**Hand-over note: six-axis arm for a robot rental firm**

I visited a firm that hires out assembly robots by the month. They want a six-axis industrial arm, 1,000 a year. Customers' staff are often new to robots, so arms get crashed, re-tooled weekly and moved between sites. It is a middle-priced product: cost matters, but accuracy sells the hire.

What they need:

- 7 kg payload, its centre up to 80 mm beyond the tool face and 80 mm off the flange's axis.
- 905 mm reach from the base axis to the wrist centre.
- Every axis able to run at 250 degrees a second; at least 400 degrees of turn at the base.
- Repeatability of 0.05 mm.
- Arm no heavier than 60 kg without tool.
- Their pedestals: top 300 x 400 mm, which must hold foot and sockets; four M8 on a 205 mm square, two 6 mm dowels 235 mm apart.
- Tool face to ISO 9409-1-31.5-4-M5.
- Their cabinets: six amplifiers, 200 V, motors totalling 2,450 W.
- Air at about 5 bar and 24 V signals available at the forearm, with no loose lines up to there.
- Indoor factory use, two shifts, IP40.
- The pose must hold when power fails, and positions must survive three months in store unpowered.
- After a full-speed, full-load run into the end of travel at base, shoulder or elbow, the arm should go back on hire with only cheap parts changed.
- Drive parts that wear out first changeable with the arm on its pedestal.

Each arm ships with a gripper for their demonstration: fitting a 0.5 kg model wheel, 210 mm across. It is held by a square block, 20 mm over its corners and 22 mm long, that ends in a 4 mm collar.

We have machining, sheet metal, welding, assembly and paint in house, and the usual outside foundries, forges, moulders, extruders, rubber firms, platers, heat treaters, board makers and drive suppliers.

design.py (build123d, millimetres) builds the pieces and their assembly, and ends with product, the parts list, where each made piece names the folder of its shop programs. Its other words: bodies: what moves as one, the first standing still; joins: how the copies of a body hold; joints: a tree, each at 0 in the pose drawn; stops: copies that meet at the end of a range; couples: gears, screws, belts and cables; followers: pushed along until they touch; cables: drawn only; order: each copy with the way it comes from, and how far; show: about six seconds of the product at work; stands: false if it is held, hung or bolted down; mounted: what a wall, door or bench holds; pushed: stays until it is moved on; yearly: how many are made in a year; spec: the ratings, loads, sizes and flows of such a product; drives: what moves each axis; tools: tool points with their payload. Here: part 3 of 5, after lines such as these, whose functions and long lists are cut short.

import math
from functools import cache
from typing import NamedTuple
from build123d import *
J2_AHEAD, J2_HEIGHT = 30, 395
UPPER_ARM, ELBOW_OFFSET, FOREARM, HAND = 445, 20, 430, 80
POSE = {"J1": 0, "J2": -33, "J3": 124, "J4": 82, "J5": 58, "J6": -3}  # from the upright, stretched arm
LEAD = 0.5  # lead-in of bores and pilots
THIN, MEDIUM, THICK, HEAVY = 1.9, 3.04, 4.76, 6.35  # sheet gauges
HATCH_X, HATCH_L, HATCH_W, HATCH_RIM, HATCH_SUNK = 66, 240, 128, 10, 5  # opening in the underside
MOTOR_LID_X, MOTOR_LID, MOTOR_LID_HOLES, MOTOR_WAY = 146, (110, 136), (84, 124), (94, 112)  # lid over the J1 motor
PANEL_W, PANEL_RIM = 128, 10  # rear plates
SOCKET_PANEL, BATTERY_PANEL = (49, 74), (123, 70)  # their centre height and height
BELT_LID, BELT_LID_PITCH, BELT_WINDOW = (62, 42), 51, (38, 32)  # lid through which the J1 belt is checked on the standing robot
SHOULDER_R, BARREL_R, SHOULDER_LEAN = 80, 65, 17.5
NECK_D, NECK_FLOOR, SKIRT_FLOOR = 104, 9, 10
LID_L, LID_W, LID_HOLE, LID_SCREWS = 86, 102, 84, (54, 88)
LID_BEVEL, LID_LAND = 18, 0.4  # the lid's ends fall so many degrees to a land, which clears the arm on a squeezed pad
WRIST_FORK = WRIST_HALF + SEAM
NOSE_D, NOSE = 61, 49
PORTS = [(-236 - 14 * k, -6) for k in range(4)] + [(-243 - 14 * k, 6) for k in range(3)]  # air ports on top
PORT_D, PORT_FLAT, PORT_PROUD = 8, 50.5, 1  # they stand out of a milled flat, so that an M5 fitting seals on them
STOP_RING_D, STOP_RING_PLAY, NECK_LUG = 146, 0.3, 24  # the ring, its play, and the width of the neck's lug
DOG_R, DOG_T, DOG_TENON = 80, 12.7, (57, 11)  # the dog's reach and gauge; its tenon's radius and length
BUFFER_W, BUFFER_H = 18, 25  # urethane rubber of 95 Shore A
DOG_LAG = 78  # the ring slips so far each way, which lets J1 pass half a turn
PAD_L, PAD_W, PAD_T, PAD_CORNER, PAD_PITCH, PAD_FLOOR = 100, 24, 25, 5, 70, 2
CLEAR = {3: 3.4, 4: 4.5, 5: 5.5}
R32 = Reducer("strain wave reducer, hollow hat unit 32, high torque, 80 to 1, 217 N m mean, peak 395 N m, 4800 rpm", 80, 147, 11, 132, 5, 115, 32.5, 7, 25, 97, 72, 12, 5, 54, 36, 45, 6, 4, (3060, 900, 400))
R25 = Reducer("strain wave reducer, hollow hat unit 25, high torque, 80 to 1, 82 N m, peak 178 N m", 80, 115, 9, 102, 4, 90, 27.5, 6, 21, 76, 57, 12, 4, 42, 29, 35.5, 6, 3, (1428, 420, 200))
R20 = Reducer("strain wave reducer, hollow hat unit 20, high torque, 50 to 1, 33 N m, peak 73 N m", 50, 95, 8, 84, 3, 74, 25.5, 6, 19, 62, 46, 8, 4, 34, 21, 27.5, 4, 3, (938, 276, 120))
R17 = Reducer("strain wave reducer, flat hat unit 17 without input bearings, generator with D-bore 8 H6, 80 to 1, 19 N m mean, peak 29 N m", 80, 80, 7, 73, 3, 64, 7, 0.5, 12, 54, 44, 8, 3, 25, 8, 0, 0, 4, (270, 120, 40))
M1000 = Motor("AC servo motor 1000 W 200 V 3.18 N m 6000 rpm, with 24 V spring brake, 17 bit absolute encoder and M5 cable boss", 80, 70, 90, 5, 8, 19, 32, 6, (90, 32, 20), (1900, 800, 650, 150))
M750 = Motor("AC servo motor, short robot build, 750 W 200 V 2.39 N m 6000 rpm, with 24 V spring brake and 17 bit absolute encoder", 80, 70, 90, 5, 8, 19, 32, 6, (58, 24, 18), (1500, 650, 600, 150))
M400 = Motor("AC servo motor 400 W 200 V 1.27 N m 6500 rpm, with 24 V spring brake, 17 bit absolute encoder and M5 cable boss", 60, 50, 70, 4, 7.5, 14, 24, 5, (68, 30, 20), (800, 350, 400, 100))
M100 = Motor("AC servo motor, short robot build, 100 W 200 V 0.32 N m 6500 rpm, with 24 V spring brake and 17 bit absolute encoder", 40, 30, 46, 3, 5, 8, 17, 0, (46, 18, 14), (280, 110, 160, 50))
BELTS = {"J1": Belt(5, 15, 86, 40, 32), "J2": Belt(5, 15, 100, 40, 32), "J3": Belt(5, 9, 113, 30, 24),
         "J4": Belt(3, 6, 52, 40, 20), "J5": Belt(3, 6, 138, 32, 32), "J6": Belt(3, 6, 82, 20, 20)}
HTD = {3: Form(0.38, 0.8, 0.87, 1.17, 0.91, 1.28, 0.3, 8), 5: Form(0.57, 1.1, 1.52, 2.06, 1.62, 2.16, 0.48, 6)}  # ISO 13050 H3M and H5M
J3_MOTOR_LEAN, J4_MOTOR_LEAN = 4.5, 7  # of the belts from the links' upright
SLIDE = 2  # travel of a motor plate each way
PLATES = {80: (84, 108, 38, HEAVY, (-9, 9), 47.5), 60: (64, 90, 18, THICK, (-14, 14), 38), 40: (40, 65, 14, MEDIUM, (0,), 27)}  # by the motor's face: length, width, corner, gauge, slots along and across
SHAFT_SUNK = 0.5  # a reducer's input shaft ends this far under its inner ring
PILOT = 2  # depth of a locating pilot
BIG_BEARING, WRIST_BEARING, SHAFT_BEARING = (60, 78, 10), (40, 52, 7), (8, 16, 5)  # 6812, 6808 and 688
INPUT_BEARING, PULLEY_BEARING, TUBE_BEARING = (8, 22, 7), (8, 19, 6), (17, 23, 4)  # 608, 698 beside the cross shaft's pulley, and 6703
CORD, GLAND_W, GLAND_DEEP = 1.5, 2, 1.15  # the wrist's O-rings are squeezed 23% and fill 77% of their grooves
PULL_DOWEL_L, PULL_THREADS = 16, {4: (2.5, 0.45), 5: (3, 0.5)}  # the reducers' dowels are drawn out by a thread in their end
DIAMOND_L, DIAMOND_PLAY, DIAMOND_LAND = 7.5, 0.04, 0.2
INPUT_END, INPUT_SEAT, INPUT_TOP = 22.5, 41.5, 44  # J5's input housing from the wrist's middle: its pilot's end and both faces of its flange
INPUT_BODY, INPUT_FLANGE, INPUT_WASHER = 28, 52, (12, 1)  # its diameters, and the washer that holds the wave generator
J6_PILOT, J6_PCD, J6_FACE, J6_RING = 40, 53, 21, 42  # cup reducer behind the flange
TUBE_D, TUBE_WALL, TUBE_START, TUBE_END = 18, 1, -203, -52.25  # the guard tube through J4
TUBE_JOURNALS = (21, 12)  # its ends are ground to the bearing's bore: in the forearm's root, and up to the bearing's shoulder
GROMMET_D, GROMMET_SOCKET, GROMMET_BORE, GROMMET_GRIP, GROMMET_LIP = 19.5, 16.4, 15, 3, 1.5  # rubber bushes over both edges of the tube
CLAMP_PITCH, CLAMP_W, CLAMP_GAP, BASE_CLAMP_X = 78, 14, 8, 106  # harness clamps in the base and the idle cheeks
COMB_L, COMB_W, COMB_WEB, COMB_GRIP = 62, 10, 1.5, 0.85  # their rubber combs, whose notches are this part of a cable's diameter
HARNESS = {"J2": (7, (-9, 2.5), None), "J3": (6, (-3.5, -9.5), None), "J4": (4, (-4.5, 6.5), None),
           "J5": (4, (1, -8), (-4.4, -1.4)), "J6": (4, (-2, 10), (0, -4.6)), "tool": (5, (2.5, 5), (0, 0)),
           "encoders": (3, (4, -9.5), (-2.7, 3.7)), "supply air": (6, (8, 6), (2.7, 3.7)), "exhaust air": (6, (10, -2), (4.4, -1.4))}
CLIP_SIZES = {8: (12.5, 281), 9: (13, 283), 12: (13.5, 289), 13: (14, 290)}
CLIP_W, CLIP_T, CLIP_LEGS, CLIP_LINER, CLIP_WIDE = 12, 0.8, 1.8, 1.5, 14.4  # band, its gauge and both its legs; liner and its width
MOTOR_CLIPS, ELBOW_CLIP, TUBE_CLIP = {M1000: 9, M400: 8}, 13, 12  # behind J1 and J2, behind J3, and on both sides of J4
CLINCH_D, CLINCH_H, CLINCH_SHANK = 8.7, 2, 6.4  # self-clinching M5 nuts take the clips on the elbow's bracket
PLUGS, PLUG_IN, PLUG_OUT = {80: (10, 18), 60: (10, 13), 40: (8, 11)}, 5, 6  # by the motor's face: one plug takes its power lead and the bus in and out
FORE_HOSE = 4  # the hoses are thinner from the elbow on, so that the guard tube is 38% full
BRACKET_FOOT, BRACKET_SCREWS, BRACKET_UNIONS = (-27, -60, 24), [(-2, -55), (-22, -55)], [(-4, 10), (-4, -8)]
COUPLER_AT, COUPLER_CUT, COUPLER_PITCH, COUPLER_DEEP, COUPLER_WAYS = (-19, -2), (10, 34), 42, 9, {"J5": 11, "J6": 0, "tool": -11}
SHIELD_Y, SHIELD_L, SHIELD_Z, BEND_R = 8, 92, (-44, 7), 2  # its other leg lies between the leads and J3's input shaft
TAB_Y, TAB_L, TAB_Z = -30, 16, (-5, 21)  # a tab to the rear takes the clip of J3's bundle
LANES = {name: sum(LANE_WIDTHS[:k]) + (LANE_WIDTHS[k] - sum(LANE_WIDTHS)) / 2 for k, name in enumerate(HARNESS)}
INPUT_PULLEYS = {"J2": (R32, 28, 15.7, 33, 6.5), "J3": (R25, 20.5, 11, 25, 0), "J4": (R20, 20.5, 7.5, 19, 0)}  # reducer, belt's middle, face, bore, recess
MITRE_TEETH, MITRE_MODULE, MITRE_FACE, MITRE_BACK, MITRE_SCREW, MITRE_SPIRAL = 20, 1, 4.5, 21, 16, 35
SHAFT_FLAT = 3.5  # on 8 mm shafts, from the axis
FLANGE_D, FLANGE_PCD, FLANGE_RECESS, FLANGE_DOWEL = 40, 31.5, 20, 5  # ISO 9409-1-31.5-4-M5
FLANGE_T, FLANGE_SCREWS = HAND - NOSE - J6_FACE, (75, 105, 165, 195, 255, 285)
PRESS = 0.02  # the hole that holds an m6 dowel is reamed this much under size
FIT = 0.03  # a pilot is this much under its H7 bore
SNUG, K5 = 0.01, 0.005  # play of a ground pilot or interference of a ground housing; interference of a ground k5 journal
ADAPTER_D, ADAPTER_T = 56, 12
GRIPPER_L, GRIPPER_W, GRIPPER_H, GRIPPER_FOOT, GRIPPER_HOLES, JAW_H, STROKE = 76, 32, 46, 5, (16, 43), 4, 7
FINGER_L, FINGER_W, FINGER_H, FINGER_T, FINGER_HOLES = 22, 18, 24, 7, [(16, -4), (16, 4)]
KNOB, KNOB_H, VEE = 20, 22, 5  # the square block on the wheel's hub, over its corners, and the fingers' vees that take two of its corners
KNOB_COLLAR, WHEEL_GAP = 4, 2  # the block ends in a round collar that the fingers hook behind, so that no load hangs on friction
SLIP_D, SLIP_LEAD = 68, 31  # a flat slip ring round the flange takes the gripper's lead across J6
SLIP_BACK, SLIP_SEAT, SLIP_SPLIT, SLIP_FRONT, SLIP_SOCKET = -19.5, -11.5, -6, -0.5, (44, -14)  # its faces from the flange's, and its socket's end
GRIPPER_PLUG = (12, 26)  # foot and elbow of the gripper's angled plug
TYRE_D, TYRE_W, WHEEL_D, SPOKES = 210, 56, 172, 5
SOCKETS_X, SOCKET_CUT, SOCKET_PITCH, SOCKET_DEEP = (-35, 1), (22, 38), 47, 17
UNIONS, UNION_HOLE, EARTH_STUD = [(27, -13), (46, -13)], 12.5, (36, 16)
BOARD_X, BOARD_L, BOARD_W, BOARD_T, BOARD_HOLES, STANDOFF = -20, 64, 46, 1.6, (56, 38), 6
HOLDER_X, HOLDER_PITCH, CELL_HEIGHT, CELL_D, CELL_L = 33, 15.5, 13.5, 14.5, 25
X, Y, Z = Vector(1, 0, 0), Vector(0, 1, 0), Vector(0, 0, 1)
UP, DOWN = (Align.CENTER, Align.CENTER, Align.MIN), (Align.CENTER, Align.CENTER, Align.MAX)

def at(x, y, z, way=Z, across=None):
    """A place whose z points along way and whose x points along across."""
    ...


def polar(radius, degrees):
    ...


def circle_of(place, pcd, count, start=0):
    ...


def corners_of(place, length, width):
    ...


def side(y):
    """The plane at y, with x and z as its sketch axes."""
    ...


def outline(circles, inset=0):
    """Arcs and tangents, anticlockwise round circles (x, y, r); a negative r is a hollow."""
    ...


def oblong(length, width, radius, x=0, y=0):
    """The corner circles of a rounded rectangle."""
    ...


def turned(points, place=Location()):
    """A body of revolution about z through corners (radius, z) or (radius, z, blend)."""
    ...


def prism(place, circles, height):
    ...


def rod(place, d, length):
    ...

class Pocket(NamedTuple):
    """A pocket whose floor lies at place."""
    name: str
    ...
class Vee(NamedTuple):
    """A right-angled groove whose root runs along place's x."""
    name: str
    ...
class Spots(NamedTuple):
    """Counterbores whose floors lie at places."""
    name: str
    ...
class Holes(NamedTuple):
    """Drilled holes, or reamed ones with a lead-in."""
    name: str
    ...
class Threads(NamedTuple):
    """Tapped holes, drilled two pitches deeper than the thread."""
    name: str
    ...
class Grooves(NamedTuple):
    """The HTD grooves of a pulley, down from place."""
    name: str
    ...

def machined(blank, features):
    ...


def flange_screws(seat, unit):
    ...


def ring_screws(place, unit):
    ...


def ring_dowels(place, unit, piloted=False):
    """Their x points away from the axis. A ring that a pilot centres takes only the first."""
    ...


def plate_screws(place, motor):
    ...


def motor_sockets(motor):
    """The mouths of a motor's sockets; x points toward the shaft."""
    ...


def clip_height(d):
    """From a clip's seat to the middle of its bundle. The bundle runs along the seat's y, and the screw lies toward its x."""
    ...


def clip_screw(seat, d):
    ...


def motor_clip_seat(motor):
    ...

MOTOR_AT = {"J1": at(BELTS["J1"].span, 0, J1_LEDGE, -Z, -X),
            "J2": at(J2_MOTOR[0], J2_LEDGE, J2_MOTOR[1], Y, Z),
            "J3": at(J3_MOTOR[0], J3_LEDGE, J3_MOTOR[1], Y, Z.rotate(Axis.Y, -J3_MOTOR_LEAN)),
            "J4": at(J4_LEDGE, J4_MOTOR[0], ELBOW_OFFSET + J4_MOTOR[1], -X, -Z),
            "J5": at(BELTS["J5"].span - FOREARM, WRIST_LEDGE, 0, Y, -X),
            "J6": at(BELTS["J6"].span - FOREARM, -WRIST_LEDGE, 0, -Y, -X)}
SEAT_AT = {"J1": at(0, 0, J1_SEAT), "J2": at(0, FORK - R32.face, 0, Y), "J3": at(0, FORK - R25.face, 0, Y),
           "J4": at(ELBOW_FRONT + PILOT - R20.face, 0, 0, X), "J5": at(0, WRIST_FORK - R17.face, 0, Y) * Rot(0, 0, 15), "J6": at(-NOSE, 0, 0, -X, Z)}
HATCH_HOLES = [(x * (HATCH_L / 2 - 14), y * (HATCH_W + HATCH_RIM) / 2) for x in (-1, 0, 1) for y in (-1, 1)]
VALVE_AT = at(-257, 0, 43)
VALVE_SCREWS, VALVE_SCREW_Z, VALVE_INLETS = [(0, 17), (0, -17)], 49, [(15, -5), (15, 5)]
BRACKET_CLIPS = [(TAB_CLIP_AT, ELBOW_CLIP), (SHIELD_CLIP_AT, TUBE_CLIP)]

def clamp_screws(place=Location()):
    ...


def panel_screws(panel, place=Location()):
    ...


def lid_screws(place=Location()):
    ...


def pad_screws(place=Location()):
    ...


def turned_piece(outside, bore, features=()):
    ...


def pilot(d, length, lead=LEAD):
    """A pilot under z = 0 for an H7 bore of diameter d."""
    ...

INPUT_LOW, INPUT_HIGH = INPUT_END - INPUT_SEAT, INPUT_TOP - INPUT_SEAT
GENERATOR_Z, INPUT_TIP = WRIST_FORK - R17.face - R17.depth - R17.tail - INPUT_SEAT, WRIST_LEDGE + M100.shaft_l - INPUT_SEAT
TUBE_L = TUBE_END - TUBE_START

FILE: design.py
def guard_tube_profile():
    r, journal, bore, (front, rear) = TUBE_D / 2, (TUBE_BEARING[0] + K5) / 2, TUBE_D / 2 - TUBE_WALL, TUBE_JOURNALS
    outside = [(journal - 0.2, 0), (journal, 1), (journal, front), (r, front + 1), (r, TUBE_L - rear), (journal, TUBE_L - rear), (journal, TUBE_L - 1), (journal - 0.2, TUBE_L)]
    return outside, [(bore, 0), (bore, TUBE_L)]


def make_guard_tube():
    return turned_piece(*guard_tube_profile())


def tool_flange_screws(place=Location()):
    return [place * Pos(*polar(FLANGE_PCD / 2, angle)) for angle in FLANGE_SCREWS]


def tool_flange_profile():
    r, recess = (FLANGE_D - FIT) / 2, FLANGE_RECESS / 2
    outside = [*pilot(FLANGE_RECESS, PILOT), (r, 0), (r, FLANGE_T - LEAD), (r - LEAD, FLANGE_T)]
    return outside, [(0, -PILOT), (0, FLANGE_T - 5), (recess, FLANGE_T - 5), (recess, FLANGE_T - LEAD), (recess + LEAD, FLANGE_T)]


def tool_flange_cuts():
    top, screws = Pos(0, 0, FLANGE_T), tool_flange_screws(Pos(0, 0, FLANGE_T - 4))
    return [Spots("screw heads", screws, 6, 4), Holes("screws", screws, CLEAR[3], FLANGE_T - 3.5),
            Threads("tool", circle_of(top, FLANGE_PCD, 4, 45), 5, FLANGE_T + 2), Holes("dowel", circle_of(top, FLANGE_PCD, 1), FLANGE_DOWEL, FLANGE_T + 1, reamed=True)]


def make_tool_flange():
    return turned_piece(*tool_flange_profile(), tool_flange_cuts())


ADAPTER_SCREW = 5


def gripper_adapter_profile():
    r = ADAPTER_D / 2
    return [*pilot(FLANGE_RECESS, 3), (r - 1, 0), (r, 1), (r, ADAPTER_T - LEAD), (r - LEAD, ADAPTER_T)], []


def gripper_adapter_cuts():
    top, screws = Pos(0, 0, ADAPTER_T), circle_of(Pos(0, 0, ADAPTER_SCREW), FLANGE_PCD, 4, 45)
    return [Spots("screw heads", screws, 9.5, ADAPTER_T - ADAPTER_SCREW), Holes("screws", screws, CLEAR[5], ADAPTER_SCREW + 0.5),
            Threads("gripper", corners_of(top, *GRIPPER_HOLES), 4, ADAPTER_T + 1.5), Holes("dowel", circle_of(top, FLANGE_PCD, 1), FLANGE_DOWEL - PRESS, ADAPTER_T + 1, reamed=True)]


def make_gripper_adapter():
    return turned_piece(*gripper_adapter_profile(), gripper_adapter_cuts())


def finger_cuts():
    step, hook = Pos(FINGER_T + 20, 0, FINGER_T), at(LEAD, 0, FINGER_H + WHEEL_GAP - KNOB_H + KNOB_COLLAR / 2, -X)
    return [Pocket("step", step, oblong(40, FINGER_W + 16, 5), FINGER_H - FINGER_T), Vee("grip", at(0, 0, 0, -X, Z), VEE, FINGER_H),
            Pocket("collar groove", hook, oblong(FINGER_W + 6, KNOB_COLLAR + 0.4, 2), VEE + LEAD),
            Holes("screws", [Pos(x, y, FINGER_T) for x, y in FINGER_HOLES], CLEAR[3], FINGER_T + 0.5)]


def make_finger():
    with BuildPart() as block:
        with Locations((-VEE, 0)):
            Box(FINGER_L + VEE, FINGER_W, FINGER_H, align=(Align.MIN, Align.CENTER, Align.MIN))
    return machined(block.part, finger_cuts())


# ================================================================ sheet pieces
def blank(length, width, corner, gauge, holes=(), windows=(), slots=(), bores=()):
    """A laser-cut plate with M4 clearance holes, windows (x, length, width), tensioning slots and bores (x, y, diameter)."""
    with BuildPart() as plate:
        with BuildSketch():
            RectangleRounded(length, width, corner)
            for place in holes:
                with Locations(place):
                    Circle(CLEAR[4] / 2, mode=Mode.SUBTRACT)
            for x, *size in windows:
                with Locations((x, 0)):
                    RectangleRounded(*size, 2, mode=Mode.SUBTRACT)
            for place in slots:
                with Locations(place):
                    SlotCenterToCenter(2 * SLIDE, CLEAR[4], mode=Mode.SUBTRACT)
            for x, y, d in bores:
                with Locations((x, y)):
                    Circle(d / 2, mode=Mode.SUBTRACT)
        extrude(amount=gauge)
    return plate.part


def motor_plate_blank(motor):
    return blank(*PLATES[motor.square][:4], slots=plate_screws(Location(), motor), bores=[(0, 0, motor.pilot + 0.3)])


def motor_plate_cuts(motor):
    gauge = PLATES[motor.square][3]
    return [Threads("motor", circle_of(Pos(0, 0, gauge), motor.pcd, 4, 45), motor.m, gauge + 2)]


def make_motor_plate_750():
    return machined(motor_plate_blank(M750), motor_plate_cuts(M750))


def make_motor_plate_400():
    return machined(motor_plate_blank(M400), motor_plate_cuts(M400))


def make_motor_plate_100():
    return machined(motor_plate_blank(M100), motor_plate_cuts(M100))


def make_bottom_plate():
    return blank(HATCH_L + 2 * HATCH_RIM, HATCH_W + 2 * HATCH_RIM, 12, THIN, [Pos(*p) for p in HATCH_HOLES] + clamp_screws(Pos(BASE_CLAMP_X - HATCH_X, 0) * Rot(0, 0, 90)))


def make_motor_lid():
    return blank(*MOTOR_LID, 8, THIN, corners_of(Location(), *MOTOR_LID_HOLES))


def saddle_lid_blank():
    return blank(LID_L, LID_W, 8, THIN, lid_screws())


def make_saddle_lid():
    with BuildPart() as lid:
        add(saddle_lid_blank())
        for way in (1, -1):
            split(bisect_by=Plane((way * LID_L / 2, 0, LID_LAND), z_dir=Z.rotate(Axis.Y, way * LID_BEVEL)), keep=Keep.BOTTOM)
    return lid.part


def make_belt_lid():
    return blank(*BELT_LID, 8, THIN, circle_of(Location(), BELT_LID_PITCH, 2))


def make_stop_ring():
    """It turns on the shoulder's neck, in grease. The dog's tenon and its overhang are welded to it from below."""
    radius, length = DOG_TENON
    with BuildPart() as ring:
        with BuildSketch():
            Circle(STOP_RING_D / 2)
            Circle(NECK_D / 2 + STOP_RING_PLAY, mode=Mode.SUBTRACT)
            with Locations((radius + length / 2, 0)):
                Rectangle(length + 0.2, DOG_T + 0.2, mode=Mode.SUBTRACT)
        extrude(amount=HEAVY)
    return ring.part


def make_stop_dog():
    """Its x is the distance from J1, and it stands on y = 0."""
    radius, length = DOG_TENON
    with BuildPart() as dog:
        with BuildSketch():
            with Locations((DOG_R, 0)):
                RectangleRounded(DOG_R - STOP_RING_D / 2 + BUFFER_W, BUFFER_H, 1, align=(Align.MAX, Align.MIN))
            with Locations((radius, 0)):
                Rectangle(length, HEAVY - 2, align=(Align.MIN, Align.MAX))
        extrude(amount=DOG_T)
    return dog.part


def make_stop_buffer():
    """An arc between the dog's flank and the neck's lug."""
    with BuildPart() as buffer:
        with BuildSketch():
            Circle(STOP_RING_D / 2)
            Circle(STOP_RING_D / 2 - BUFFER_W, mode=Mode.SUBTRACT)
        extrude(amount=BUFFER_H)
        split(bisect_by=side(DOG_T / 2), keep=Keep.BOTTOM)
        split(bisect_by=Plane.YZ.rotated((0, 0, 90 - DOG_LAG)).offset(NECK_LUG / 2))
        chamfer(buffer.edges().filter_by(Axis.Z).sort_by(Axis.Y)[-1], 3)  # it leads the free end past the column's lug
    return buffer.part


def coupler_screws(place):
    return circle_of(place * Pos(*COUPLER_AT), COUPLER_PITCH, 2, 90)


def elbow_bracket_blank(leg=0, tab=0):
    """The bracket's foot, with leg of the shield and tab laid out flat beside it."""
    (left, low, high), bend = BRACKET_FOOT, SHIELD_Y - BEND_R
    with BuildPart() as plate:
        with BuildSketch():
            with Locations((left, low)):
                RectangleRounded(bend - 1 - left, high - low, 3, align=Align.MIN)
            with Locations((0, SHIELD_Z[0])):
                Rectangle(bend + leg, SHIELD_Z[1] - SHIELD_Z[0], align=Align.MIN)
            with Locations((0, TAB_Z[0])):
                Rectangle(tab - TAB_Y - BEND_R, TAB_Z[1] - TAB_Z[0], align=(Align.MAX, Align.MIN))
            with Locations(BRACKET_SCREWS):
                Circle(CLEAR[4] / 2, mode=Mode.SUBTRACT)
            with Locations(BRACKET_UNIONS):
                Circle(UNION_HOLE / 2, mode=Mode.SUBTRACT)
            with Locations(COUPLER_AT):
                RectangleRounded(*COUPLER_CUT, 1, mode=Mode.SUBTRACT)
        extrude(amount=THIN)
    return plate.part


def elbow_bracket_cuts():
    return [Threads("coupler", coupler_screws(Pos(0, 0, THIN)), 3, THIN + 2), Holes("clinch nuts", [clip_screw(*clip) for clip in BRACKET_CLIPS], CLINCH_SHANK, THIN + 2)]


def make_elbow_bracket():
    with BuildPart() as bracket:
        add(elbow_bracket_blank())
        revolve(bracket.faces().sort_by(Axis.X)[-1], Axis((SHIELD_Y - BEND_R, 0, -BEND_R), Y), 90)
        extrude(bracket.faces().sort_by(Axis.Z)[0], SHIELD_L - BEND_R)
        revolve(bracket.faces().sort_by(Axis.X)[0], Axis((TAB_Y + BEND_R, 0, THIN + BEND_R), Y), 90)
        extrude(bracket.faces().sort_by(Axis.Z)[-1], TAB_L - THIN - BEND_R)
    return machined(bracket.part, elbow_bracket_cuts())


def make_harness_clamp():
    return blank(CLAMP_PITCH + CLAMP_W, CLAMP_W, 5, THIN, clamp_screws())


def make_cable_comb():
    """Its notches open toward the bed, which is y = 0."""
    with BuildPart() as comb:
        with BuildSketch():
            Rectangle(COMB_L, CLAMP_GAP, align=(Align.CENTER, Align.MIN))
            for name, lane in LANES.items():
                notch = COMB_GRIP * HARNESS[name][0]
                with Locations((lane, 0)):
                    SlotOverall(2 * notch, notch, rotation=90, mode=Mode.SUBTRACT)
        extrude(amount=COMB_W)
    return comb.part


def socket_screws(place=Location()):
    return [hole for x in SOCKETS_X for hole in circle_of(place * Pos(x, 0), SOCKET_PITCH, 2, 90)]


def connector_plate_blank():
    return blank(PANEL_W, SOCKET_PANEL[1], 4, MEDIUM, panel_screws(SOCKET_PANEL), [(x, *SOCKET_CUT) for x in SOCKETS_X], bores=[(*p, UNION_HOLE) for p in UNIONS])


def connector_plate_cuts():
    return [Threads("sockets", socket_screws(Pos(0, 0, MEDIUM)), 3, MEDIUM + 2), Threads("earth stud", [Pos(*EARTH_STUD, MEDIUM)], 4, MEDIUM + 2)]


def make_connector_plate():
    return machined(connector_plate_blank(), connector_plate_cuts())


def holder_screws(place):
    return circle_of(place, 2 * HOLDER_PITCH, 2, 90)


def battery_cover_blank():
    return blank(PANEL_W, BATTERY_PANEL[1], 4, MEDIUM, panel_screws(BATTERY_PANEL))


def battery_cover_cuts():
    return [Threads("board and holder", corners_of(Pos(BOARD_X, 0, MEDIUM), *BOARD_HOLES) + holder_screws(Pos(HOLDER_X, 0, MEDIUM)), 3, MEDIUM + 2)]


def make_battery_cover():
    return machined(battery_cover_blank(), battery_cover_cuts())


def make_backup_board():
    with BuildPart() as board:
        Box(BOARD_L, BOARD_W, BOARD_T, align=UP)
        with GridLocations(*BOARD_HOLES, 2, 2):
            Hole(1.6)
    return board.part


# ================================================================ bought drive parts
def reducer_threads(unit):
    """The tapped holes of the inner ring and of both ends of the input shaft."""
    ends = (Pos(0, 0, unit.face - SHAFT_SUNK), at(0, 0, -unit.depth - unit.tail, -Z))
    return (Threads("inner ring", ring_screws(Pos(0, 0, unit.face), unit), unit.ring_m, 2 * unit.ring_m + 0.5),
            Threads("input", [hole for end in ends for hole in circle_of(end, unit.shaft_pcd, unit.shaft_n)], unit.shaft_m, 6.5))


def make_reducer_outer_ring(unit):
    body, od, ring, shaft, top = unit.body / 2, unit.od / 2, unit.ring / 2 + 0.3, unit.shaft / 2 + 0.3, unit.face - 3
    outside = [(body - 0.8, -unit.depth), (body, 0.8 - unit.depth), (body, 0), (od, 0), (od, unit.flange), (body, unit.flange), (body, top)]
    bore = [(shaft, -unit.depth), (shaft, 2 - unit.depth), (ring - 4, 2 - unit.depth), (ring - 4, 2), (ring, 2), (ring, top)]
    return turned_piece(outside, bore, [Holes("flange", flange_screws(Pos(0, 0, unit.flange), unit), CLEAR[unit.m], unit.flange)])


def make_reducer_inner_ring(unit):
    """In the flat unit its bore is ground, and centres the input housing."""
    ring, shaft = (unit.ring - FIT) / 2, unit.shaft / 2
    bore = [(shaft, 2.3), (shaft, unit.face - 1), (shaft + LEAD, unit.face)] if unit is R17 else [(shaft + 0.3, 2.3), (shaft + 0.3, unit.face)]
    dowels = Holes("dowels", ring_dowels(Pos(0, 0, unit.face), unit), unit.dowel, 7.5, reamed=True)
    return turned_piece([(ring, 2.3), (ring, unit.face - LEAD), (ring - LEAD, unit.face)], bore, [reducer_threads(unit)[0], dowels])


def make_reducer_wave_generator(unit):
    low, high, r, cam = -unit.depth - unit.tail, unit.face - SHAFT_SUNK, unit.shaft / 2, unit.ring / 2 - 4
    outside = [(r, low), (r, 2.3 - unit.depth), (cam, 2.3 - unit.depth), (cam, 2), (r, 2), (r, high)]
    return turned_piece(outside, [(unit.bore / 2, low), (unit.bore / 2, high)], reducer_threads(unit)[1:])


def make_flat_wave_generator():
    """Its collar bears on the inner ring of the input shaft's small bearing."""
    low, high, hub, cam = -R17.depth - R17.tail, INPUT_END - WRIST_FORK + R17.face, R17.shaft / 2, R17.ring / 2 - 4
    with BuildPart() as generator:
        add(turned([(0, low), (hub, low), (hub, 2.3 - R17.depth), (cam, 2.3 - R17.depth), (cam, 2), (5.2, 2), (5.2, high), (0, high)]))
        with BuildSketch(Plane.XY.offset(low)):
            Circle(R17.bore / 2)
            split(bisect_by=Plane.YZ.offset(-SHAFT_FLAT - FIT))
        extrude(amount=high - low, mode=Mode.SUBTRACT)
    return generator.part


J6_SCREW = 15
J6_OUTPUT_THREADS = Threads("output", tool_flange_screws(Pos(0, 0, J6_FACE)), 3, 7)


def make_cup_reducer_housing():
    snout, ring, screws = MITRE_BACK + 1 - NOSE, J6_RING / 2 + 0.3, circle_of(Pos(0, 0, J6_SCREW), J6_PCD, 6)
    outside = [(10, snout), (10, -4.5), *pilot(J6_PILOT, 4.5), (NOSE_D / 2, 0), (NOSE_D / 2, J6_FACE - 2), (NOSE_D / 2 - 0.5, J6_FACE - 1.5)]
    bore = [(4.3, snout), (4.3, 0), (19, 0), (19, 8), (ring, 8), (ring, J6_FACE - 1.5)]
    return turned_piece(outside, bore, [Spots("heads", screws, 6), Holes("screws", screws, CLEAR[3], J6_SCREW)])


def make_cup_reducer_output():
    r, floor = J6_RING / 2, J6_FACE - PILOT - 0.5
    return turned_piece([(r, 8.3), (r, J6_FACE)], [(0, 8.3), (0, floor), (FLANGE_RECESS / 2, floor), (FLANGE_RECESS / 2, J6_FACE)], [J6_OUTPUT_THREADS])


def make_cup_reducer_wave_generator():
    collar = MITRE_BACK - NOSE
    outside = [(4, 8 - NOSE), (4, collar), (5.2, collar), (5.2, collar + 0.7), (4, collar + 0.7), (4, 0.5), (18.7, 0.5), (18.7, 7.5)]
    return turned_piece(outside, [], [Pocket("flat", at(-SHAFT_FLAT, 0, MITRE_SCREW - NOSE, -X), oblong(14, 6, 2.5), 1)])


def make_mitre_gear(hand):
    """Spiral teeth, right-handed for 1 and left-handed for -1. The cones' apex is the origin."""
    m, r = MITRE_MODULE, MITRE_TEETH * MITRE_MODULE / 2
    small, root = 1 - MITRE_FACE / math.hypot(r, r), 1.25 * m / math.sqrt(2)
    twist = hand * math.degrees(math.sqrt(2) * math.tan(math.radians(MITRE_SPIRAL)))
    flank = [(0.92 * m, -1.5 * m), (0.88 * m, -0.6 * m), (0.73 * m, 0), (0.54 * m, 0.5 * m), (0.32 * m, 0.95 * m)]
    with BuildPart() as gear:
        add(turned([(4, small * (r + root)), (small * (r - root), small * (r + root)), (r - root, r + root), (8, 2 * r - 8),
                    (8, MITRE_BACK - 1), (5.2, MITRE_BACK - 1), (5.2, MITRE_BACK), (4, MITRE_BACK)], Rot(0, 0, 180 / MITRE_TEETH)))
        ends = [Rot(0, 0, twist * math.log(k)) * (Plane((k * r, 0, k * r), Y, (1, 0, 1)) * Wire.make_polygon([(k * u, -k * h) for u, h in flank + [(-u, h) for u, h in flank[::-1]]]))
                for k in (small + 0.03, (small + 1) / 2, 0.99)]
        with PolarLocations(0, MITRE_TEETH):
            add(Solid.make_loft(ends))
        add(rod(at(0, 0, MITRE_SCREW, -X), 3, 9), mode=Mode.SUBTRACT)
    return gear.part


def motor_section(motor, notched=True):
    with BuildSketch() as section:
        Rectangle(motor.square, motor.square)
        chamfer(section.vertices(), motor.square / 16)
        with PolarLocations(motor.pcd / 2, 4, 45):
            Circle(motor.m + 0.5 if notched else CLEAR[motor.m] / 2, mode=Mode.SUBTRACT)
            if notched:
                Rectangle(motor.square, 2 * motor.m + 1, align=(Align.MIN, Align.CENTER), mode=Mode.SUBTRACT)
    return section.sketch


def make_motor_stator(motor):
    with BuildPart() as stator:
        extrude(motor_section(motor), -motor.lengths[0])
        extrude(motor_section(motor, False), -motor.flange)
        Cylinder(motor.pilot / 2, 2.5, align=UP)
        Hole(motor.shaft / 2 + 0.3)
        with Locations((0, 0, -motor.flange)):
            Cylinder(motor.square / 4 + 0.5, motor.lengths[0] - 2 * motor.flange, align=DOWN, mode=Mode.SUBTRACT)
    return stator.part


def key_top(motor):
    """How far from the axis a pulley's set screw bears: on the key, or on the flat."""
    return motor.shaft / 2 + 0.4 * motor.key if motor.key else SHAFT_FLAT


def make_motor_rotor(motor):
    stator, brake, _ = motor.lengths
    with BuildPart() as rotor:
        with Locations((0, 0, motor.shaft_l)):
            Cylinder(motor.shaft / 2, motor.shaft_l + stator + brake + 5, align=DOWN)
        chamfer(rotor.edges().filter_by(GeomType.CIRCLE), 0.4)
        with Locations((0, 0, -motor.flange - 0.5)):  # magnets
            Cylinder(motor.square / 4, stator - 2 * motor.flange - 1, align=DOWN)
        with Locations((0, 0, -stator - brake / 2)):  # brake disc
            Cylinder(0.35 * motor.square, 3)
        with Locations((0, 0, -stator - brake - 3)):  # code disc
            Cylinder(0.22 * motor.square, 1)
        with Locations((-key_top(motor), 0, motor.shaft_l / 2 + 2)):
            if motor.key:
                Box(motor.key, motor.key, motor.shaft_l - 6, align=(Align.MIN, Align.CENTER, Align.CENTER))
            else:
                Box(2, motor.shaft, motor.shaft_l - 4, align=(Align.MAX, Align.CENTER, Align.CENTER), mode=Mode.SUBTRACT)
    return rotor.part


def clip_thread(motor):
    return Threads("clip", [clip_screw(motor_clip_seat(motor), MOTOR_CLIPS[motor])], 5, 10)


def make_motor_brake(motor):
    stator, brake, _ = motor.lengths
    with BuildPart() as case:
        extrude(Pos(0, 0, -stator) * motor_section(motor), -brake)
        Hole(motor.shaft / 2 + 0.3, stator + brake)
        with Locations((0, 0, -stator - brake / 2)):
            Cylinder(0.35 * motor.square + 0.5, 3.6, mode=Mode.SUBTRACT)
        if motor in MOTOR_CLIPS:  # the clip slides with the motor when the belt is tensioned
            add(prism(motor_clip_seat(motor), oblong(17, CLIP_W, 3, x=10.5), -16))
            add(clip_thread(motor).solids(), mode=Mode.SUBTRACT)
    return case.part


def make_motor_encoder(motor):
    """The encoder's cap, with the keyed socket of the motor's leads."""
    stator, brake, length = motor.lengths
    high, wide = PLUGS[motor.square]
    with BuildPart() as cap:
        with BuildSketch(Plane.XY.offset(-stator - brake)):
            Circle(0.3 * motor.square)
            Rectangle(motor.square / 2, 0.4 * motor.square, align=(Align.MAX, Align.CENTER))
        extrude(amount=-length)
        with Locations((0, 0, -stator - brake)):
            Cylinder(0.22 * motor.square + 0.5, 6, align=DOWN, mode=Mode.SUBTRACT)
        with Locations(motor_sockets(motor)):
            Box(high, wide, PLUG_IN, align=DOWN, mode=Mode.SUBTRACT)
            Box(high / 2 + 1, 2, PLUG_IN, align=(Align.MIN, Align.CENTER, Align.MAX), mode=Mode.SUBTRACT)  # keyway
            with Locations((-high / 2, 0, -1.5)):
                Box(1.6, 4, 2, align=DOWN, mode=Mode.SUBTRACT)  # notch of the latch
    return cap.part


def make_motor_plug(square):
    """The socket's mouth is z = 0."""
    high, wide = (size - 0.1 for size in PLUGS[square])
    with BuildPart() as plug:
        with BuildSketch(Plane.XY.offset(-PLUG_IN)):
            Rectangle(high, wide)
            Rectangle(high / 2 + 1, 1.8, align=(Align.MIN, Align.CENTER))  # key
        extrude(amount=PLUG_IN + PLUG_OUT)
        chamfer(plug.edges().group_by(Axis.Z)[0], 0.3)
        with BuildSketch(Plane.XY.offset(1 - PLUG_IN)):  # the slot round the latch's arm
            with Locations((-high / 2, 0)):
                Rectangle(2.6, 4)
                Rectangle(1.2, 3, mode=Mode.SUBTRACT)
        extrude(amount=PLUG_IN + PLUG_OUT, mode=Mode.SUBTRACT)
        with BuildSketch(Plane.XZ):  # its barb
            Polygon((-high / 2, -3), (-high / 2, -1.6), (-high / 2 - 0.4, -1.6), align=None)
        extrude(amount=1.5, both=True)
    return plug.part


MOTOR_PULLEYS = {80: (6, 8, 34, 1), 60: (4, 8, 28, 1), 40: (4, 5, 16, 0.5)}  # by the motor's face: gap to the motor, hub's length and diameter, flange


def belt_height(motor, belt):
    gap, hub, _, flange = MOTOR_PULLEYS[motor.square]
    return gap + hub + flange + (belt.width + 1) / 2


def pulley_thread(motor):
    _, hub, hub_d, _ = MOTOR_PULLEYS[motor.square]
    return Threads("set screw", [at(-hub_d / 2, 0, hub / 2, -X)], 4 if motor.key else 3, hub_d / 2 - key_top(motor))


def make_motor_pulley(motor, belt):
    _, hub, hub_d, flange = MOTOR_PULLEYS[motor.square]
    grooves = Grooves("HTD grooves", Pos(0, 0, hub + flange + belt.width + 1) * Rot(0, 0, belt.teeth % 2 * 180 / belt.driver), belt, belt.driver, belt.width + 1)
    with BuildPart() as pulley:
        add(machined(rod(grooves.place, 2 * grooves.tip, -grooves.depth), [grooves]))
        Cylinder(hub_d / 2, hub, align=UP)
        with Locations((0, 0, hub), (0, 0, hub + flange + belt.width + 1)):
            Cylinder(grooves.tip + 2, flange, align=UP)
        Hole(motor.shaft / 2)
        if motor.key:
            Box(key_top(motor) + 0.2, motor.key, 80, align=(Align.MAX, Align.CENTER, Align.CENTER), mode=Mode.SUBTRACT)
        add(pulley_thread(motor).solids(), mode=Mode.SUBTRACT)
    return pulley.part


HUBLESS_L = INPUT_TIP - INPUT_HIGH
HUBLESS_THREAD = Threads("set screw", [at(-SHAFT_FLAT - 12, 0, HUBLESS_L / 2, -X)], 3, 12)


def make_hubless_pulley():
    """J5's driven pulley. Its set screw goes in between two teeth, and its collar bears on the large bearing's inner ring."""
    belt, flange = BELTS["J5"], MOTOR_PULLEYS[M100.square][3]
    grooves = Grooves("HTD grooves", Pos(0, 0, HUBLESS_L - flange), belt, belt.driven, belt.width + 1)
    with BuildPart() as pulley:
        add(machined(rod(grooves.place, 2 * grooves.tip, -grooves.depth), [grooves]))
        Cylinder(6, HUBLESS_L, align=UP)
        with Locations((0, 0, HUBLESS_L), (0, 0, HUBLESS_L - flange - grooves.depth)):
            Cylinder(grooves.tip + 2, flange, align=DOWN)
        Hole(R17.bore / 2)
        add(HUBLESS_THREAD.solids(), mode=Mode.SUBTRACT)
    return pulley.part


def make_timing_belt(belt):
    """The motor's axis is z, and the driven pulley's lies at x = span."""
    land, back, tooth_r, tooth_h, *_ = HTD[belt.pitch]  # the fillets at the teeth's roots are left off
    circles = [(belt.span, 0, belt.radius(belt.driven)), (0, 0, belt.radius(belt.driver))]
    line = outline(circles)
    first = line.param_at_point((belt.span + circles[0][2], 0))

    def inside(s, h):
        u = (first + s / (belt.pitch * belt.teeth)) % 1
        return line @ u + Z.cross(line % u) * h
    edges, half = [], math.sqrt(tooth_h * (2 * tooth_r - tooth_h))
    for s in range(0, belt.pitch * belt.teeth, belt.pitch):
        edges.append(Edge.make_three_point_arc(inside(s - half, land), inside(s, land + tooth_h), inside(s + half, land)))
        edges.append(Edge.make_line(inside(s + half, land), inside(s + belt.pitch - half, land)))
    with BuildPart() as band:
        extrude(Pos(0, 0, -belt.width / 2) * Face(outline(circles, -back), [Wire(edges)]), belt.width, dir=Z)
    return band.part


def make_bearing_ring(size, outer):
    bore, od, width = size
    section = (od - bore) / 2
    r0, r1 = (bore / 2 + 0.325 * section + 0.1, od / 2) if outer else (bore / 2, bore / 2 + 0.325 * section)
    with BuildPart() as ring:
        with BuildSketch(Plane.XZ) as profile:
            with Locations((r0, 0)):
                Rectangle(r1 - r0, width, align=Align.MIN)
            chamfer(profile.vertices().group_by(Axis.X)[-1 if outer else 0], 0.3)
            if size not in (SHAFT_BEARING, PULLEY_BEARING, INPUT_BEARING):  # the balls are one ring in its groove
                with Locations((bore / 2 + 0.45 * section, width / 2)):
                    Circle(section / 4 + 0.02 * outer, mode=Mode.SUBTRACT if outer else Mode.ADD)
            if outer:  # the seals stand back from the rings' faces
                with Locations((r0, 0), (r0, width)):
                    Rectangle(0.7 * section, 0.6, mode=Mode.SUBTRACT)
        revolve(axis=Axis.Z)
    return ring.part


def make_cap_screw(m, length):
    head, key = {3: (5.5, 2.5), 4: (7, 3), 5: (8.5, 4)}[m]
    with BuildPart() as screw:
        add(turned([(0, -length), (0.38 * m, -length), (m / 2, 0.12 * m - length), (m / 2, 0), (head / 2, 0), (head / 2, 0.9 * m), (0.45 * head, m), (0, m)]))
        with BuildSketch(Plane.XY.offset(m)):
            RegularPolygon(key / 2, 6, major_radius=False)
        extrude(amount=-0.55 * m, mode=Mode.SUBTRACT)
    return screw.part


def make_button_screw(m, length):
    height, key = 0.55 * m, {3: 2, 4: 2.5, 5: 3}[m]
    with BuildPart() as screw:
        add(turned([(0, -length), (0.38 * m, -length), (m / 2, 0.12 * m - length), (m / 2, 0), (0.95 * m, 0), (0.95 * m, 0.15 * height), (0.6 * m, height, 0.4 * m), (0, height)]))
        with BuildSketch(Plane.XY.offset(height)):
            RegularPolygon(key / 2, 6, major_radius=False)
        extrude(amount=-0.6 * height, mode=Mode.SUBTRACT)
    return screw.part

def make_washer_screw():
    """Its captive washer lies on z = 0."""
    d, thick = INPUT_WASHER
    with BuildPart() as screw:
        Cylinder(d / 2, thick, align=UP)
        with Locations((0, 0, thick)):
            add(make_cap_screw(R17.shaft_m, 8))
    return screw.part


def make_grease_plug():
    with BuildPart() as plug:
        add(turned([(0, -8), (3.4, -8), (4, -7.4), (4, 0), (6, 0), (6, 3.5), (5.5, 4), (0, 4)]))
        with BuildSketch(Plane.XY.offset(4)):
            RegularPolygon(2, 6, major_radius=False)
        extrude(amount=-4, mode=Mode.SUBTRACT)
    return plug.part


def make_set_screw(m, length):
    with BuildPart() as screw:
        Cylinder(m / 2, length, align=DOWN)
        chamfer(screw.edges().sort_by(Axis.Z)[0], 0.12 * m)
        with BuildSketch():
            RegularPolygon(m / 4, 6, major_radius=False)
        extrude(amount=-0.4 * length, mode=Mode.SUBTRACT)
    return screw.part


def make_nut(m, flats, height, collar=0, flange=0):
    with BuildPart() as nut:
        with BuildSketch():
            RegularPolygon(flats / 2, 6, major_radius=False)
        extrude(amount=height)
        Cylinder(flats / 2 - 0.3, height + collar, align=UP)
        if flange:  # the teeth under it are left off
            Cylinder(flange / 2, 1, align=UP)
        Hole(m / 2)
    return nut.part


def make_dowel(d, length, pulled=False):
    with BuildPart() as pin:
        Cylinder(d / 2, length, align=UP)
        chamfer(pin.edges().filter_by(GeomType.CIRCLE), d / 10)
        if pulled:
            with Locations((0, 0, length)):
                Hole(PULL_THREADS[d][0] / 2, 6)
    return pin.part


def make_diamond_pin(d):
    """The nose bears only by its two lands, which lie along y."""
    r, land = (d - DIAMOND_PLAY) / 2, DIAMOND_LAND * d / 2
    waist = 0.7 * r
    apex = math.sqrt(r ** 2 - land ** 2) * waist / (waist - land)
    with BuildPart() as pin:
        add(make_dowel(d, PULL_DOWEL_L, pulled=True))
        with BuildSketch(mode=Mode.PRIVATE) as nose:
            Polygon((waist, 0), (0, apex), (-waist, 0), (0, -apex), align=None)
            Circle(r, mode=Mode.INTERSECT)
        with BuildSketch():
            Circle(d)
            add(nose.sketch, mode=Mode.SUBTRACT)
        extrude(amount=DIAMOND_L, mode=Mode.SUBTRACT)
    return pin.part


def make_o_ring(bore):
    with BuildPart() as ring:
        Torus((bore + CORD) / 2, CORD / 2)
    return ring.part


def make_shaft_seal(size):
    bore, od, width = size
    lip, r = bore / 2 - 0.1, od / 2 + 0.05
    return turned_piece([(r - 0.3, 0), (r, LEAD), (r, width)], [(lip + 1, 0), (lip, 1), (lip + 0.8, 2.5), (lip + 0.8, width)])


# ================================================================ bought fittings and electrics
def make_stop_pad():
    """Urethane on a steel plate, drawn as one"""
    with BuildPart() as pad:
        Box(PAD_W, PAD_L, PAD_T, align=UP)
        fillet(pad.edges().filter_by(Axis.Z), PAD_CORNER)
        fillet(pad.edges().group_by(Axis.Z)[-1], PAD_CORNER / 2)
        with Locations(pad_screws(Pos(0, 0, PAD_T))):
            CounterBoreHole(CLEAR[4] / 2, 4.2, PAD_T - PAD_FLOOR)
    return pad.part


def make_panel_socket(earthed=False):
    with BuildPart() as socket:
        add(prism(Location(), oblong(SOCKET_CUT[0] + 8, SOCKET_PITCH + 9, 4), 3))
        add(prism(Pos(0, 0, -SOCKET_DEEP - MEDIUM), oblong(SOCKET_CUT[0] - 0.5, SOCKET_CUT[1] - 0.5, 3), SOCKET_DEEP + MEDIUM + 20))
        add(prism(Pos(0, 0, 8), oblong(SOCKET_CUT[0] - 5, SOCKET_CUT[1] - 5, 2), 12), mode=Mode.SUBTRACT)
        with Locations((0, 0, 8)), GridLocations(3.6, 3.2, 4, 9):
            Cylinder(0.75, 8, align=UP)
        if earthed:  # the earth blade is longer, so that it meets first
            with Locations((0, 15, 8)):
                Box(6, 0.8, 10, align=UP)
        with GridLocations(0, SOCKET_PITCH, 1, 2):
            Hole(CLEAR[3] / 2)
    return socket.part


def make_harness_coupler():
    with BuildPart() as coupler:
        add(prism(Location(), oblong(COUPLER_CUT[0] + 2, COUPLER_PITCH + 8, 2), 3))
        add(prism(Pos(0, 0, -COUPLER_DEEP), oblong(COUPLER_CUT[0] - 0.4, COUPLER_CUT[1] - 0.4, 1), 2 * COUPLER_DEEP))
        with Locations([(0, y, z) for y in COUPLER_WAYS.values() for z in (-COUPLER_DEEP, COUPLER_DEEP)]):
            Box(7, 9, 12, mode=Mode.SUBTRACT)
            Box(4.2, 2, 12, align=(Align.MIN, Align.CENTER, Align.CENTER), mode=Mode.SUBTRACT)  # keyway
        with GridLocations(0, COUPLER_PITCH, 1, 2):
            Hole(CLEAR[3] / 2)
    return coupler.part


def make_air_union():
    with BuildPart() as union:
        with BuildSketch():
            RegularPolygon(7, 6, major_radius=False, rotation=30)
        extrude(amount=5)
        Cylinder(5.5, 12, align=UP)
        Cylinder(6, SOCKET_DEEP + MEDIUM, align=DOWN)
        Hole(2)
        with Locations((0, 0, 12)):
            Hole(3, 12)
    return union.part


def make_spacer():
    return turned_piece([(4, 0), (4, CLAMP_GAP)], [(2.15, 0), (2.15, CLAMP_GAP)])


def make_edge_grommet():
    """It is stretched over the guard tube, whose end is z = 0."""
    r, grip, bore = GROMMET_D / 2, GROMMET_SOCKET / 2, GROMMET_BORE / 2
    return turned_piece([(r, -GROMMET_GRIP), (r, GROMMET_LIP)], [(grip, -GROMMET_GRIP), (grip, 0), (bore, 0), (bore + LEAD, GROMMET_LIP)])


def make_clip_band(d):
    screw, middle, upper = CLIP_SIZES[d][0], clip_height(d), CLIP_LEGS - CLIP_T / 2
    loop, bend, end = middle - CLIP_T / 2, CLIP_LINER + CLIP_T / 2, screw + CLIP_W / 2
    fall = math.degrees(math.asin((middle - upper - bend) / (loop + bend)))
    knee, _ = polar(loop + bend, fall)
    with BuildPart() as band:
        with BuildLine(Plane.XZ) as path:
            Polyline((end, CLIP_T / 2), (0, CLIP_T / 2))
            CenterArc((0, middle), loop, -90, -270 - fall)
            CenterArc((knee, upper + bend), bend, 180 - fall, 90 + fall)
            Polyline((knee, upper), (end, upper))
        with BuildSketch(Plane((end, 0, CLIP_T / 2), Y, -X)):
            Rectangle(CLIP_W, CLIP_T)
        sweep(path=path.line)
        with Locations((screw, 0)):
            Cylinder(2.65, 3 * CLIP_LEGS, mode=Mode.SUBTRACT)
        fillet(band.edges().filter_by(Axis.Z).group_by(Axis.X)[-1], 0.4 * CLIP_W)
    return band.part


def make_clip_liner(d):
    with BuildPart() as liner:
        with BuildSketch(Plane.YZ) as channel:  # it grips the band's edges
            with Locations((0, CLIP_LINER / 2)):
                Rectangle(CLIP_WIDE, CLIP_LINER + 2 * CLIP_T)
            with Locations((0, CLIP_T / 2)):
                Rectangle(CLIP_W + 0.1, CLIP_T + 0.1, mode=Mode.SUBTRACT)
            Rectangle(CLIP_W - 4, CLIP_T, align=(Align.CENTER, Align.MAX), mode=Mode.SUBTRACT)
        extrude(amount=d / 2)
        revolve(channel.sketch, Axis((0, 0, clip_height(d)), Y), CLIP_SIZES[d][1])
        split(bisect_by=Plane.XY)  # the screw presses the lips flat
    return liner.part


def make_clinch_nut():
    return turned_piece([(CLINCH_SHANK / 2, -0.9), (CLINCH_SHANK / 2, 0), (CLINCH_D / 2, 0), (CLINCH_D / 2, CLINCH_H)], [(2.5, -0.9), (2.5, CLINCH_H)])


LUG_T, LUG_L = 0.8, 14


def make_ring_lug():
    with BuildPart() as lug:
        with BuildSketch():
            Circle(4)
            Rectangle(LUG_L, 4, align=(Align.MAX, Align.CENTER))
            Circle(2.15, mode=Mode.SUBTRACT)
        extrude(amount=LUG_T)
        add(rod(at(-LUG_L, 0, 2.2, X), 3.8, 7))
    return lug.part


def make_standoff():
    with BuildPart() as post:
        with BuildSketch():
            RegularPolygon(2.75, 6, major_radius=False)
        extrude(amount=STANDOFF)
        Cylinder(1.5, 3, align=DOWN)
        with Locations((0, 0, STANDOFF)):
            Hole(1.5, 5)
    return post.part


def make_cell_holder():
    with BuildPart() as holder:
        Box(CELL_L + 6, 3 * HOLDER_PITCH + 1, CELL_HEIGHT + 4, align=UP)
        with Locations((0, 0, CELL_HEIGHT)), GridLocations(0, HOLDER_PITCH, 1, 3):
            Cylinder(CELL_D / 2, CELL_L, rotation=(0, 90, 0), mode=Mode.SUBTRACT)
            Box(CELL_L, CELL_D - 0.7, CELL_D, align=UP, mode=Mode.SUBTRACT)
        with Locations(holder_screws(Pos(0, 0, 6))):
            CounterBoreHole(CLEAR[3] / 2, 3.2, 4)
    return holder.part


def make_cell():
    with BuildPart() as cell:
        Cylinder(CELL_D / 2, CELL_L, rotation=(0, 90, 0))
        fillet(cell.edges().filter_by(GeomType.CIRCLE), 0.6)
    return cell.part


VALVE_H = 19
VALVE_THREADS = Threads("mounting", [Pos(*p) for p in VALVE_SCREWS], 3, 7)
PORT_H = PORT_FLAT + PORT_PROUD - VALVE_AT.position.Z
PORT_THREADS = Threads("ports", [Pos(x - VALVE_AT.position.X, y, PORT_H) for x, y in PORTS], 5, 6)


def make_valve_block():
    """Three valves on a manifold, whose ports reach through the forearm's top."""
    with BuildPart() as block:
        Box(54, 42, VALVE_H, align=DOWN)
        with Locations((-6, 0, -VALVE_H)), GridLocations(13, 0, 3, 1):
            Box(1, 42, 16, mode=Mode.SUBTRACT)
        with Locations(PORT_THREADS.places):
            Cylinder(PORT_D / 2, PORT_H, align=DOWN)
        with Locations([(*p, -VALVE_H) for p in VALVE_INLETS]):
            Cylinder(FORE_HOSE / 2, 24, mode=Mode.SUBTRACT)
        add(VALVE_THREADS.solids() + PORT_THREADS.solids(), mode=Mode.SUBTRACT)
    return block.part


def make_tool_socket():
    with BuildPart() as socket:
        Cylinder(8, 22)
        Cylinder(11.5, 3, align=UP)
        with Locations((0, 0, 11)):
            Hole(6, 6)
    return socket.part


PLUG_H, PLUG_L = 34, 48


def make_tool_plug():
    with BuildPart() as plug:
        add(turned([(8, 3), (10.5, 3), (10.5, 17), (8, 18), (8, PLUG_H + 9, 4), (0, PLUG_H + 9), (0, 12), (8, 12)]))
        add(turned([(0, 0), (7, 0), (7, 26), (9, 27), (9, 38), (6, 40), (4.5, PLUG_L), (0, PLUG_L)], at(0, 0, PLUG_H, Y)))
    return plug.part


def slip_ring_threads(z, seat_d):
    return Threads("set screws", [Rot(0, 0, angle) * at(SLIP_D / 2, 0, z, X) for angle in (225, 315)], 3, (SLIP_D - seat_d) / 2)


STATOR_THREADS, ROTOR_THREADS = slip_ring_threads((SLIP_BACK + SLIP_SEAT) / 2, NOSE_D), slip_ring_threads((SLIP_SPLIT + SLIP_FRONT) / 2, FLANGE_D - FIT)


def make_slip_ring_stator():
    r, seat, bore, top, (end, z) = SLIP_D / 2, (NOSE_D + FIT) / 2, J6_RING / 2 + 1, SLIP_SPLIT - 0.3, SLIP_SOCKET
    with BuildPart() as stator:
        add(turned([(seat + LEAD, SLIP_BACK), (r, SLIP_BACK), (r, top), (bore, top), (bore, SLIP_SEAT), (seat, SLIP_SEAT), (seat, SLIP_BACK + LEAD)]))
        add(rod(at(0, end, z, -Y), 10, end - r + 2))  # cable gland
    return machined(stator.part, [STATOR_THREADS])


def make_slip_ring_rotor():
    r, bore = SLIP_D / 2, FLANGE_D / 2
    return turned_piece([(r, SLIP_SPLIT), (r, SLIP_FRONT)], [(bore + LEAD, SLIP_SPLIT), (bore, SLIP_SPLIT + LEAD), (bore, SLIP_FRONT)], [ROTOR_THREADS])


def make_gripper_body():
    with BuildPart() as body:
        Box(GRIPPER_L, GRIPPER_W, GRIPPER_H, align=UP)
        chamfer(body.edges().filter_by(Axis.Y).group_by(Axis.Z)[0], 16)
        Cylinder(ADAPTER_D / 2, GRIPPER_FOOT, align=UP)
        with GridLocations(*GRIPPER_HOLES, 2, 2):
            Hole(CLEAR[4] / 2)
        add([rod(at(0, 0, GRIPPER_PLUG[1], Y), 8, SLIP_LEAD + 5), rod(at(0, SLIP_LEAD, GRIPPER_PLUG[0]), 7, GRIPPER_PLUG[1] - GRIPPER_PLUG[0])])
        with Locations((0, 0, GRIPPER_H - 6)):  # guide of the jaws
            Box(GRIPPER_L, FINGER_W + 6.1, 4.1, mode=Mode.SUBTRACT)
            Box(GRIPPER_L, FINGER_W + 0.1, 6, align=UP, mode=Mode.SUBTRACT)
    return body.part


JAW_THREADS = Threads("finger", [Pos(*p) for p in FINGER_HOLES], 3, 6)


def make_gripper_jaw():
    with BuildPart() as jaw:
        Box(FINGER_L, FINGER_W, JAW_H + 8, align=(Align.MIN, Align.CENTER, Align.MAX))
        with Locations((FINGER_L / 2, 0, -JAW_H - 6)):
            Box(FINGER_L, FINGER_W + 6, 4)
        add(JAW_THREADS.solids(), mode=Mode.SUBTRACT)
    return jaw.part


def make_wheel():
    r = WHEEL_D / 2
    with BuildPart() as wheel:
        add(turned([(r, 0), (r, TYRE_W), (r - 4, TYRE_W), (r - 9, 10), (r - 5, 0)]))
        Cylinder(22, 14, align=UP)
        with BuildSketch(Plane.XY.offset(2)):
            with PolarLocations(0, SPOKES):
                Polygon((15, 2), (r - 4, 11), (r - 5, 19), (15, 10), align=None)
                Polygon((15, -10), (r - 5, -19), (r - 4, -11), (15, -2), align=None)
        extrude(amount=9)
        with BuildSketch():
            RegularPolygon(KNOB / 2, 4)
        extrude(amount=-KNOB_H)
        with Locations((0, 0, -KNOB_H)):
            Cylinder(KNOB / 2 + 0.2, KNOB_COLLAR, align=UP)
    return wheel.part


def make_tyre():
    r, tread = WHEEL_D / 2, TYRE_D / 2
    with BuildPart() as tyre:
        add(turned([(r, 1), (tread, -3, 13), (tread, TYRE_W + 3, 13), (r, TYRE_W - 1)]))
        with Locations([(0, 0, TYRE_W / 2 + z) for z in (-11, 0, 11)]):
            Torus(tread + 0.3, 1.5, mode=Mode.SUBTRACT)
    return tyre.part


# ================================================================ the links in their pose
LINK = {"base": Location(), "shoulder": Rot(0, 0, POSE["J1"])}
LINK["upper arm"] = LINK["shoulder"] * Pos(-J2_AHEAD, 0, J2_HEIGHT) * Rot(0, -POSE["J2"], 0)
LINK["elbow"] = LINK["upper arm"] * Pos(0, 0, UPPER_ARM) * Rot(0, 90 - POSE["J3"], 0)
LINK["forearm"] = LINK["elbow"] * Pos(0, 0, ELBOW_OFFSET) * Rot(-POSE["J4"], 0, 0)
LINK["wrist"] = LINK["forearm"] * Pos(-FOREARM, 0, 0) * Rot(0, POSE["J5"], 0)
LINK["hand"] = LINK["wrist"] * at(-HAND, 0, 0, -X, Z) * Rot(0, 0, POSE["J6"])
BASE, SHOULDER, ARM, ELBOW, FORE, WRIST, TOOL = LINK.values()
AXES = {"J1": ("base", "shoulder", Z), "J2": ("shoulder", "upper arm", -Y), "J3": ("upper arm", "elbow", -Y),
        "J4": ("elbow", "forearm", -X), "J5": ("forearm", "wrist", Y), "J6": ("wrist", "hand", Z)}
REDUCERS = {"J1": (R32, "J2"), "J2": (R32, "J2"), "J3": (R25, "J3"), "J4": (R20, "J4"), "J5": (R17, None)}  # and whose input pulley it takes
MOTORS = {"J1": M750, "J2": M1000, "J3": M400, "J4": M100, "J5": M100, "J6": M100}
SIZE = {R32: 32, R25: 25, R20: 20, R17: 17, M1000: 1000, M750: 750, M400: 400, M100: 100}
RATINGS = {"J1": (165, 395, 288), "J2": (215, 395, 321), "J3": (82, 178, 360), "J4": (22, 66, 337), "J5": (17.9, 29, 450), "J6": (10, 23, 720)}  # N m rated and peak, degrees a second
BEARINGS = {BIG_BEARING: "Bearing 6812", WRIST_BEARING: "Bearing 6808", SHAFT_BEARING: "Bearing 688", PULLEY_BEARING: "Bearing 698", INPUT_BEARING: "Bearing 608", TUBE_BEARING: "Bearing 6703"}
# each motor is turned on its plate so that its socket looks into free room: J2's and J3's down, J4's to the side and J5's forward
CASE_AT = MOTOR_AT | {axis: MOTOR_AT[axis] * Rot(0, 0, turn) for axis, turn in (("J2", 90), ("J3", 90), ("J4", -90), ("J5", 180))}


def point(place, p=(0, 0, 0)):
    return [round(v, 4) for v in (place * Pos(p)).position]


def direction(place, way=Z):
    return [round(v, 7) for v in (place * Pos(way)).position - place.position]


class Line:
    """The assembly line: it notes each copy's place and body, and the step that puts it there."""

    def __init__(self):
        self.places, self.bodies, self.named = {}, {link: [] for link in LINK}, {}
        self.order, self.joins, self.joints, self.couples = [], [], [], []
        self.benches = [self.order]

    def copy(self, piece, body, place):
        self.places.setdefault(piece, []).append(place)
        self.bodies.setdefault(body, []).append(name := f"{piece}-{len(self.places[piece])}")
        return name

    def step(self, copies, place=None, travel=0, **how):
        """Copies come down place's z, or up it if travel is negative."""
        way = {"from": direction(place, Z * math.copysign(1, travel)), "travel": abs(travel)} if travel else {}
        self.benches[-1].append({"put": copies, **way, **how})
        return copies

    def put(self, piece, body, place, travel=0):
        return self.step([self.copy(piece, body, place)], place, travel)[0]

    def fasten(self, piece, body, places, travel=250):
        return self.step([self.copy(piece, body, place) for place in places], places[0], travel)

    def start(self):
        self.benches.append([])

    def finish(self, group, place=None, travel=0, **how):
        self.order.append({"group": group, "steps": self.benches.pop()})
        self.step([f"@{group}"], place, travel, **how)

    def spins(self, body, on, place):
        self.joints.append({"name": body, "type": "hinge", "on": on, "moves": body, "at": point(place), "axis": direction(place)})

    def bearing(self, size, place, housing, outer_body, inner_body, travel, join="glue"):
        """The outer ring lies against a shoulder, in retaining compound or pressed."""
        rings = self.step([self.copy(f"{BEARINGS[size]} {ring} ring", body, place) for ring, body in (("outer", outer_body), ("inner", inner_body))], place, travel)
        self.joins.append([rings[0], housing, join])
        return rings[1]


line = Line()


def motor_link(axis):
    return "forearm" if axis == "J6" else AXES[axis][0]


def motor_place(axis):
    return LINK[motor_link(axis)] * MOTOR_AT[axis]


def rotor_place(axis):
    """Its x points along the belt."""
    return motor_place(axis) * Rot(0, 0, -{"J2": SHOULDER_LEAN, "J4": J4_MOTOR_LEAN}.get(axis, 0))


def motor_pulley_place(axis):
    """J1's pulley is turned round, which leaves the harness room under its belt."""
    motor = MOTORS[axis]
    return rotor_place(axis) * (at(0, 0, motor.shaft_l, -Z) if axis == "J1" else Pos(0, 0, MOTOR_PULLEYS[motor.square][0]))


def belt_place(axis):
    return motor_pulley_place(axis) * Pos(0, 0, belt_height(MOTORS[axis], BELTS[axis]) - MOTOR_PULLEYS[MOTORS[axis].square][0])


def input_place(axis):
    """The end of a reducer's input shaft that carries the pulley."""
    turn = Rot(180 * (axis in ("J1", "J4")), 0, 0)
    return belt_place(axis) * Pos(BELTS[axis].span, 0) * turn * Pos(0, 0, -INPUT_PULLEYS[REDUCERS[axis][1]][1])


def fit_reducer(axis):
    """J1's outer ring is fixed in the base; the others' turn with the link that they drive."""
    unit, (outer, inner) = REDUCERS[axis][0], AXES[axis][:2] if axis == "J1" else AXES[axis][1::-1]
    seat, name = LINK[outer] * SEAT_AT[axis], f"Reducer {SIZE[unit]}"
    ring = Plane(seat.position, direction(LINK[inner], Y if axis == "J4" else X), direction(seat)).location
    rings = [line.copy(f"{name} outer ring", outer, seat), line.copy(f"{name} inner ring", inner, ring)]
    shaft = line.copy(f"{name} wave generator", f"{axis} input", Plane(seat.position, direction(belt_place(axis), X), direction(seat)).location)
    line.step([*rings, shaft], seat, 120)
    line.fasten(f"Screw M{unit.m}x{ {R32: 20, R25: 16, R20: 14, R17: 12}[unit]}", outer, flange_screws(seat * Pos(0, 0, unit.flange), unit))
    line.spins(f"{axis} input", AXES[axis][0], Plane(seat.position, z_dir=direction(LINK[AXES[axis][1]], AXES[axis][2])).location)
    line.couples.append({"follows": f"{axis} input", "drive": axis, "ratio": unit.ratio + 1 if axis == "J1" else -unit.ratio, "between": [shaft, rings[axis == "J1"]], "unit": True})


def fit_toothed_pulley(axis, body, place):
    motor, belt = MOTORS[axis], BELTS[axis]
    pulley = line.put(f"Pulley {belt.pitch}M {belt.driver}T", body, place, -40 if axis == "J1" else 40)
    thread = pulley_thread(motor)
    line.put(f"Set screw M{thread.m}x{thread.m + 1}", body, place * thread.places[0] * Pos(0, 0, thread.m + 1 - thread.depth), 20)
    return pulley
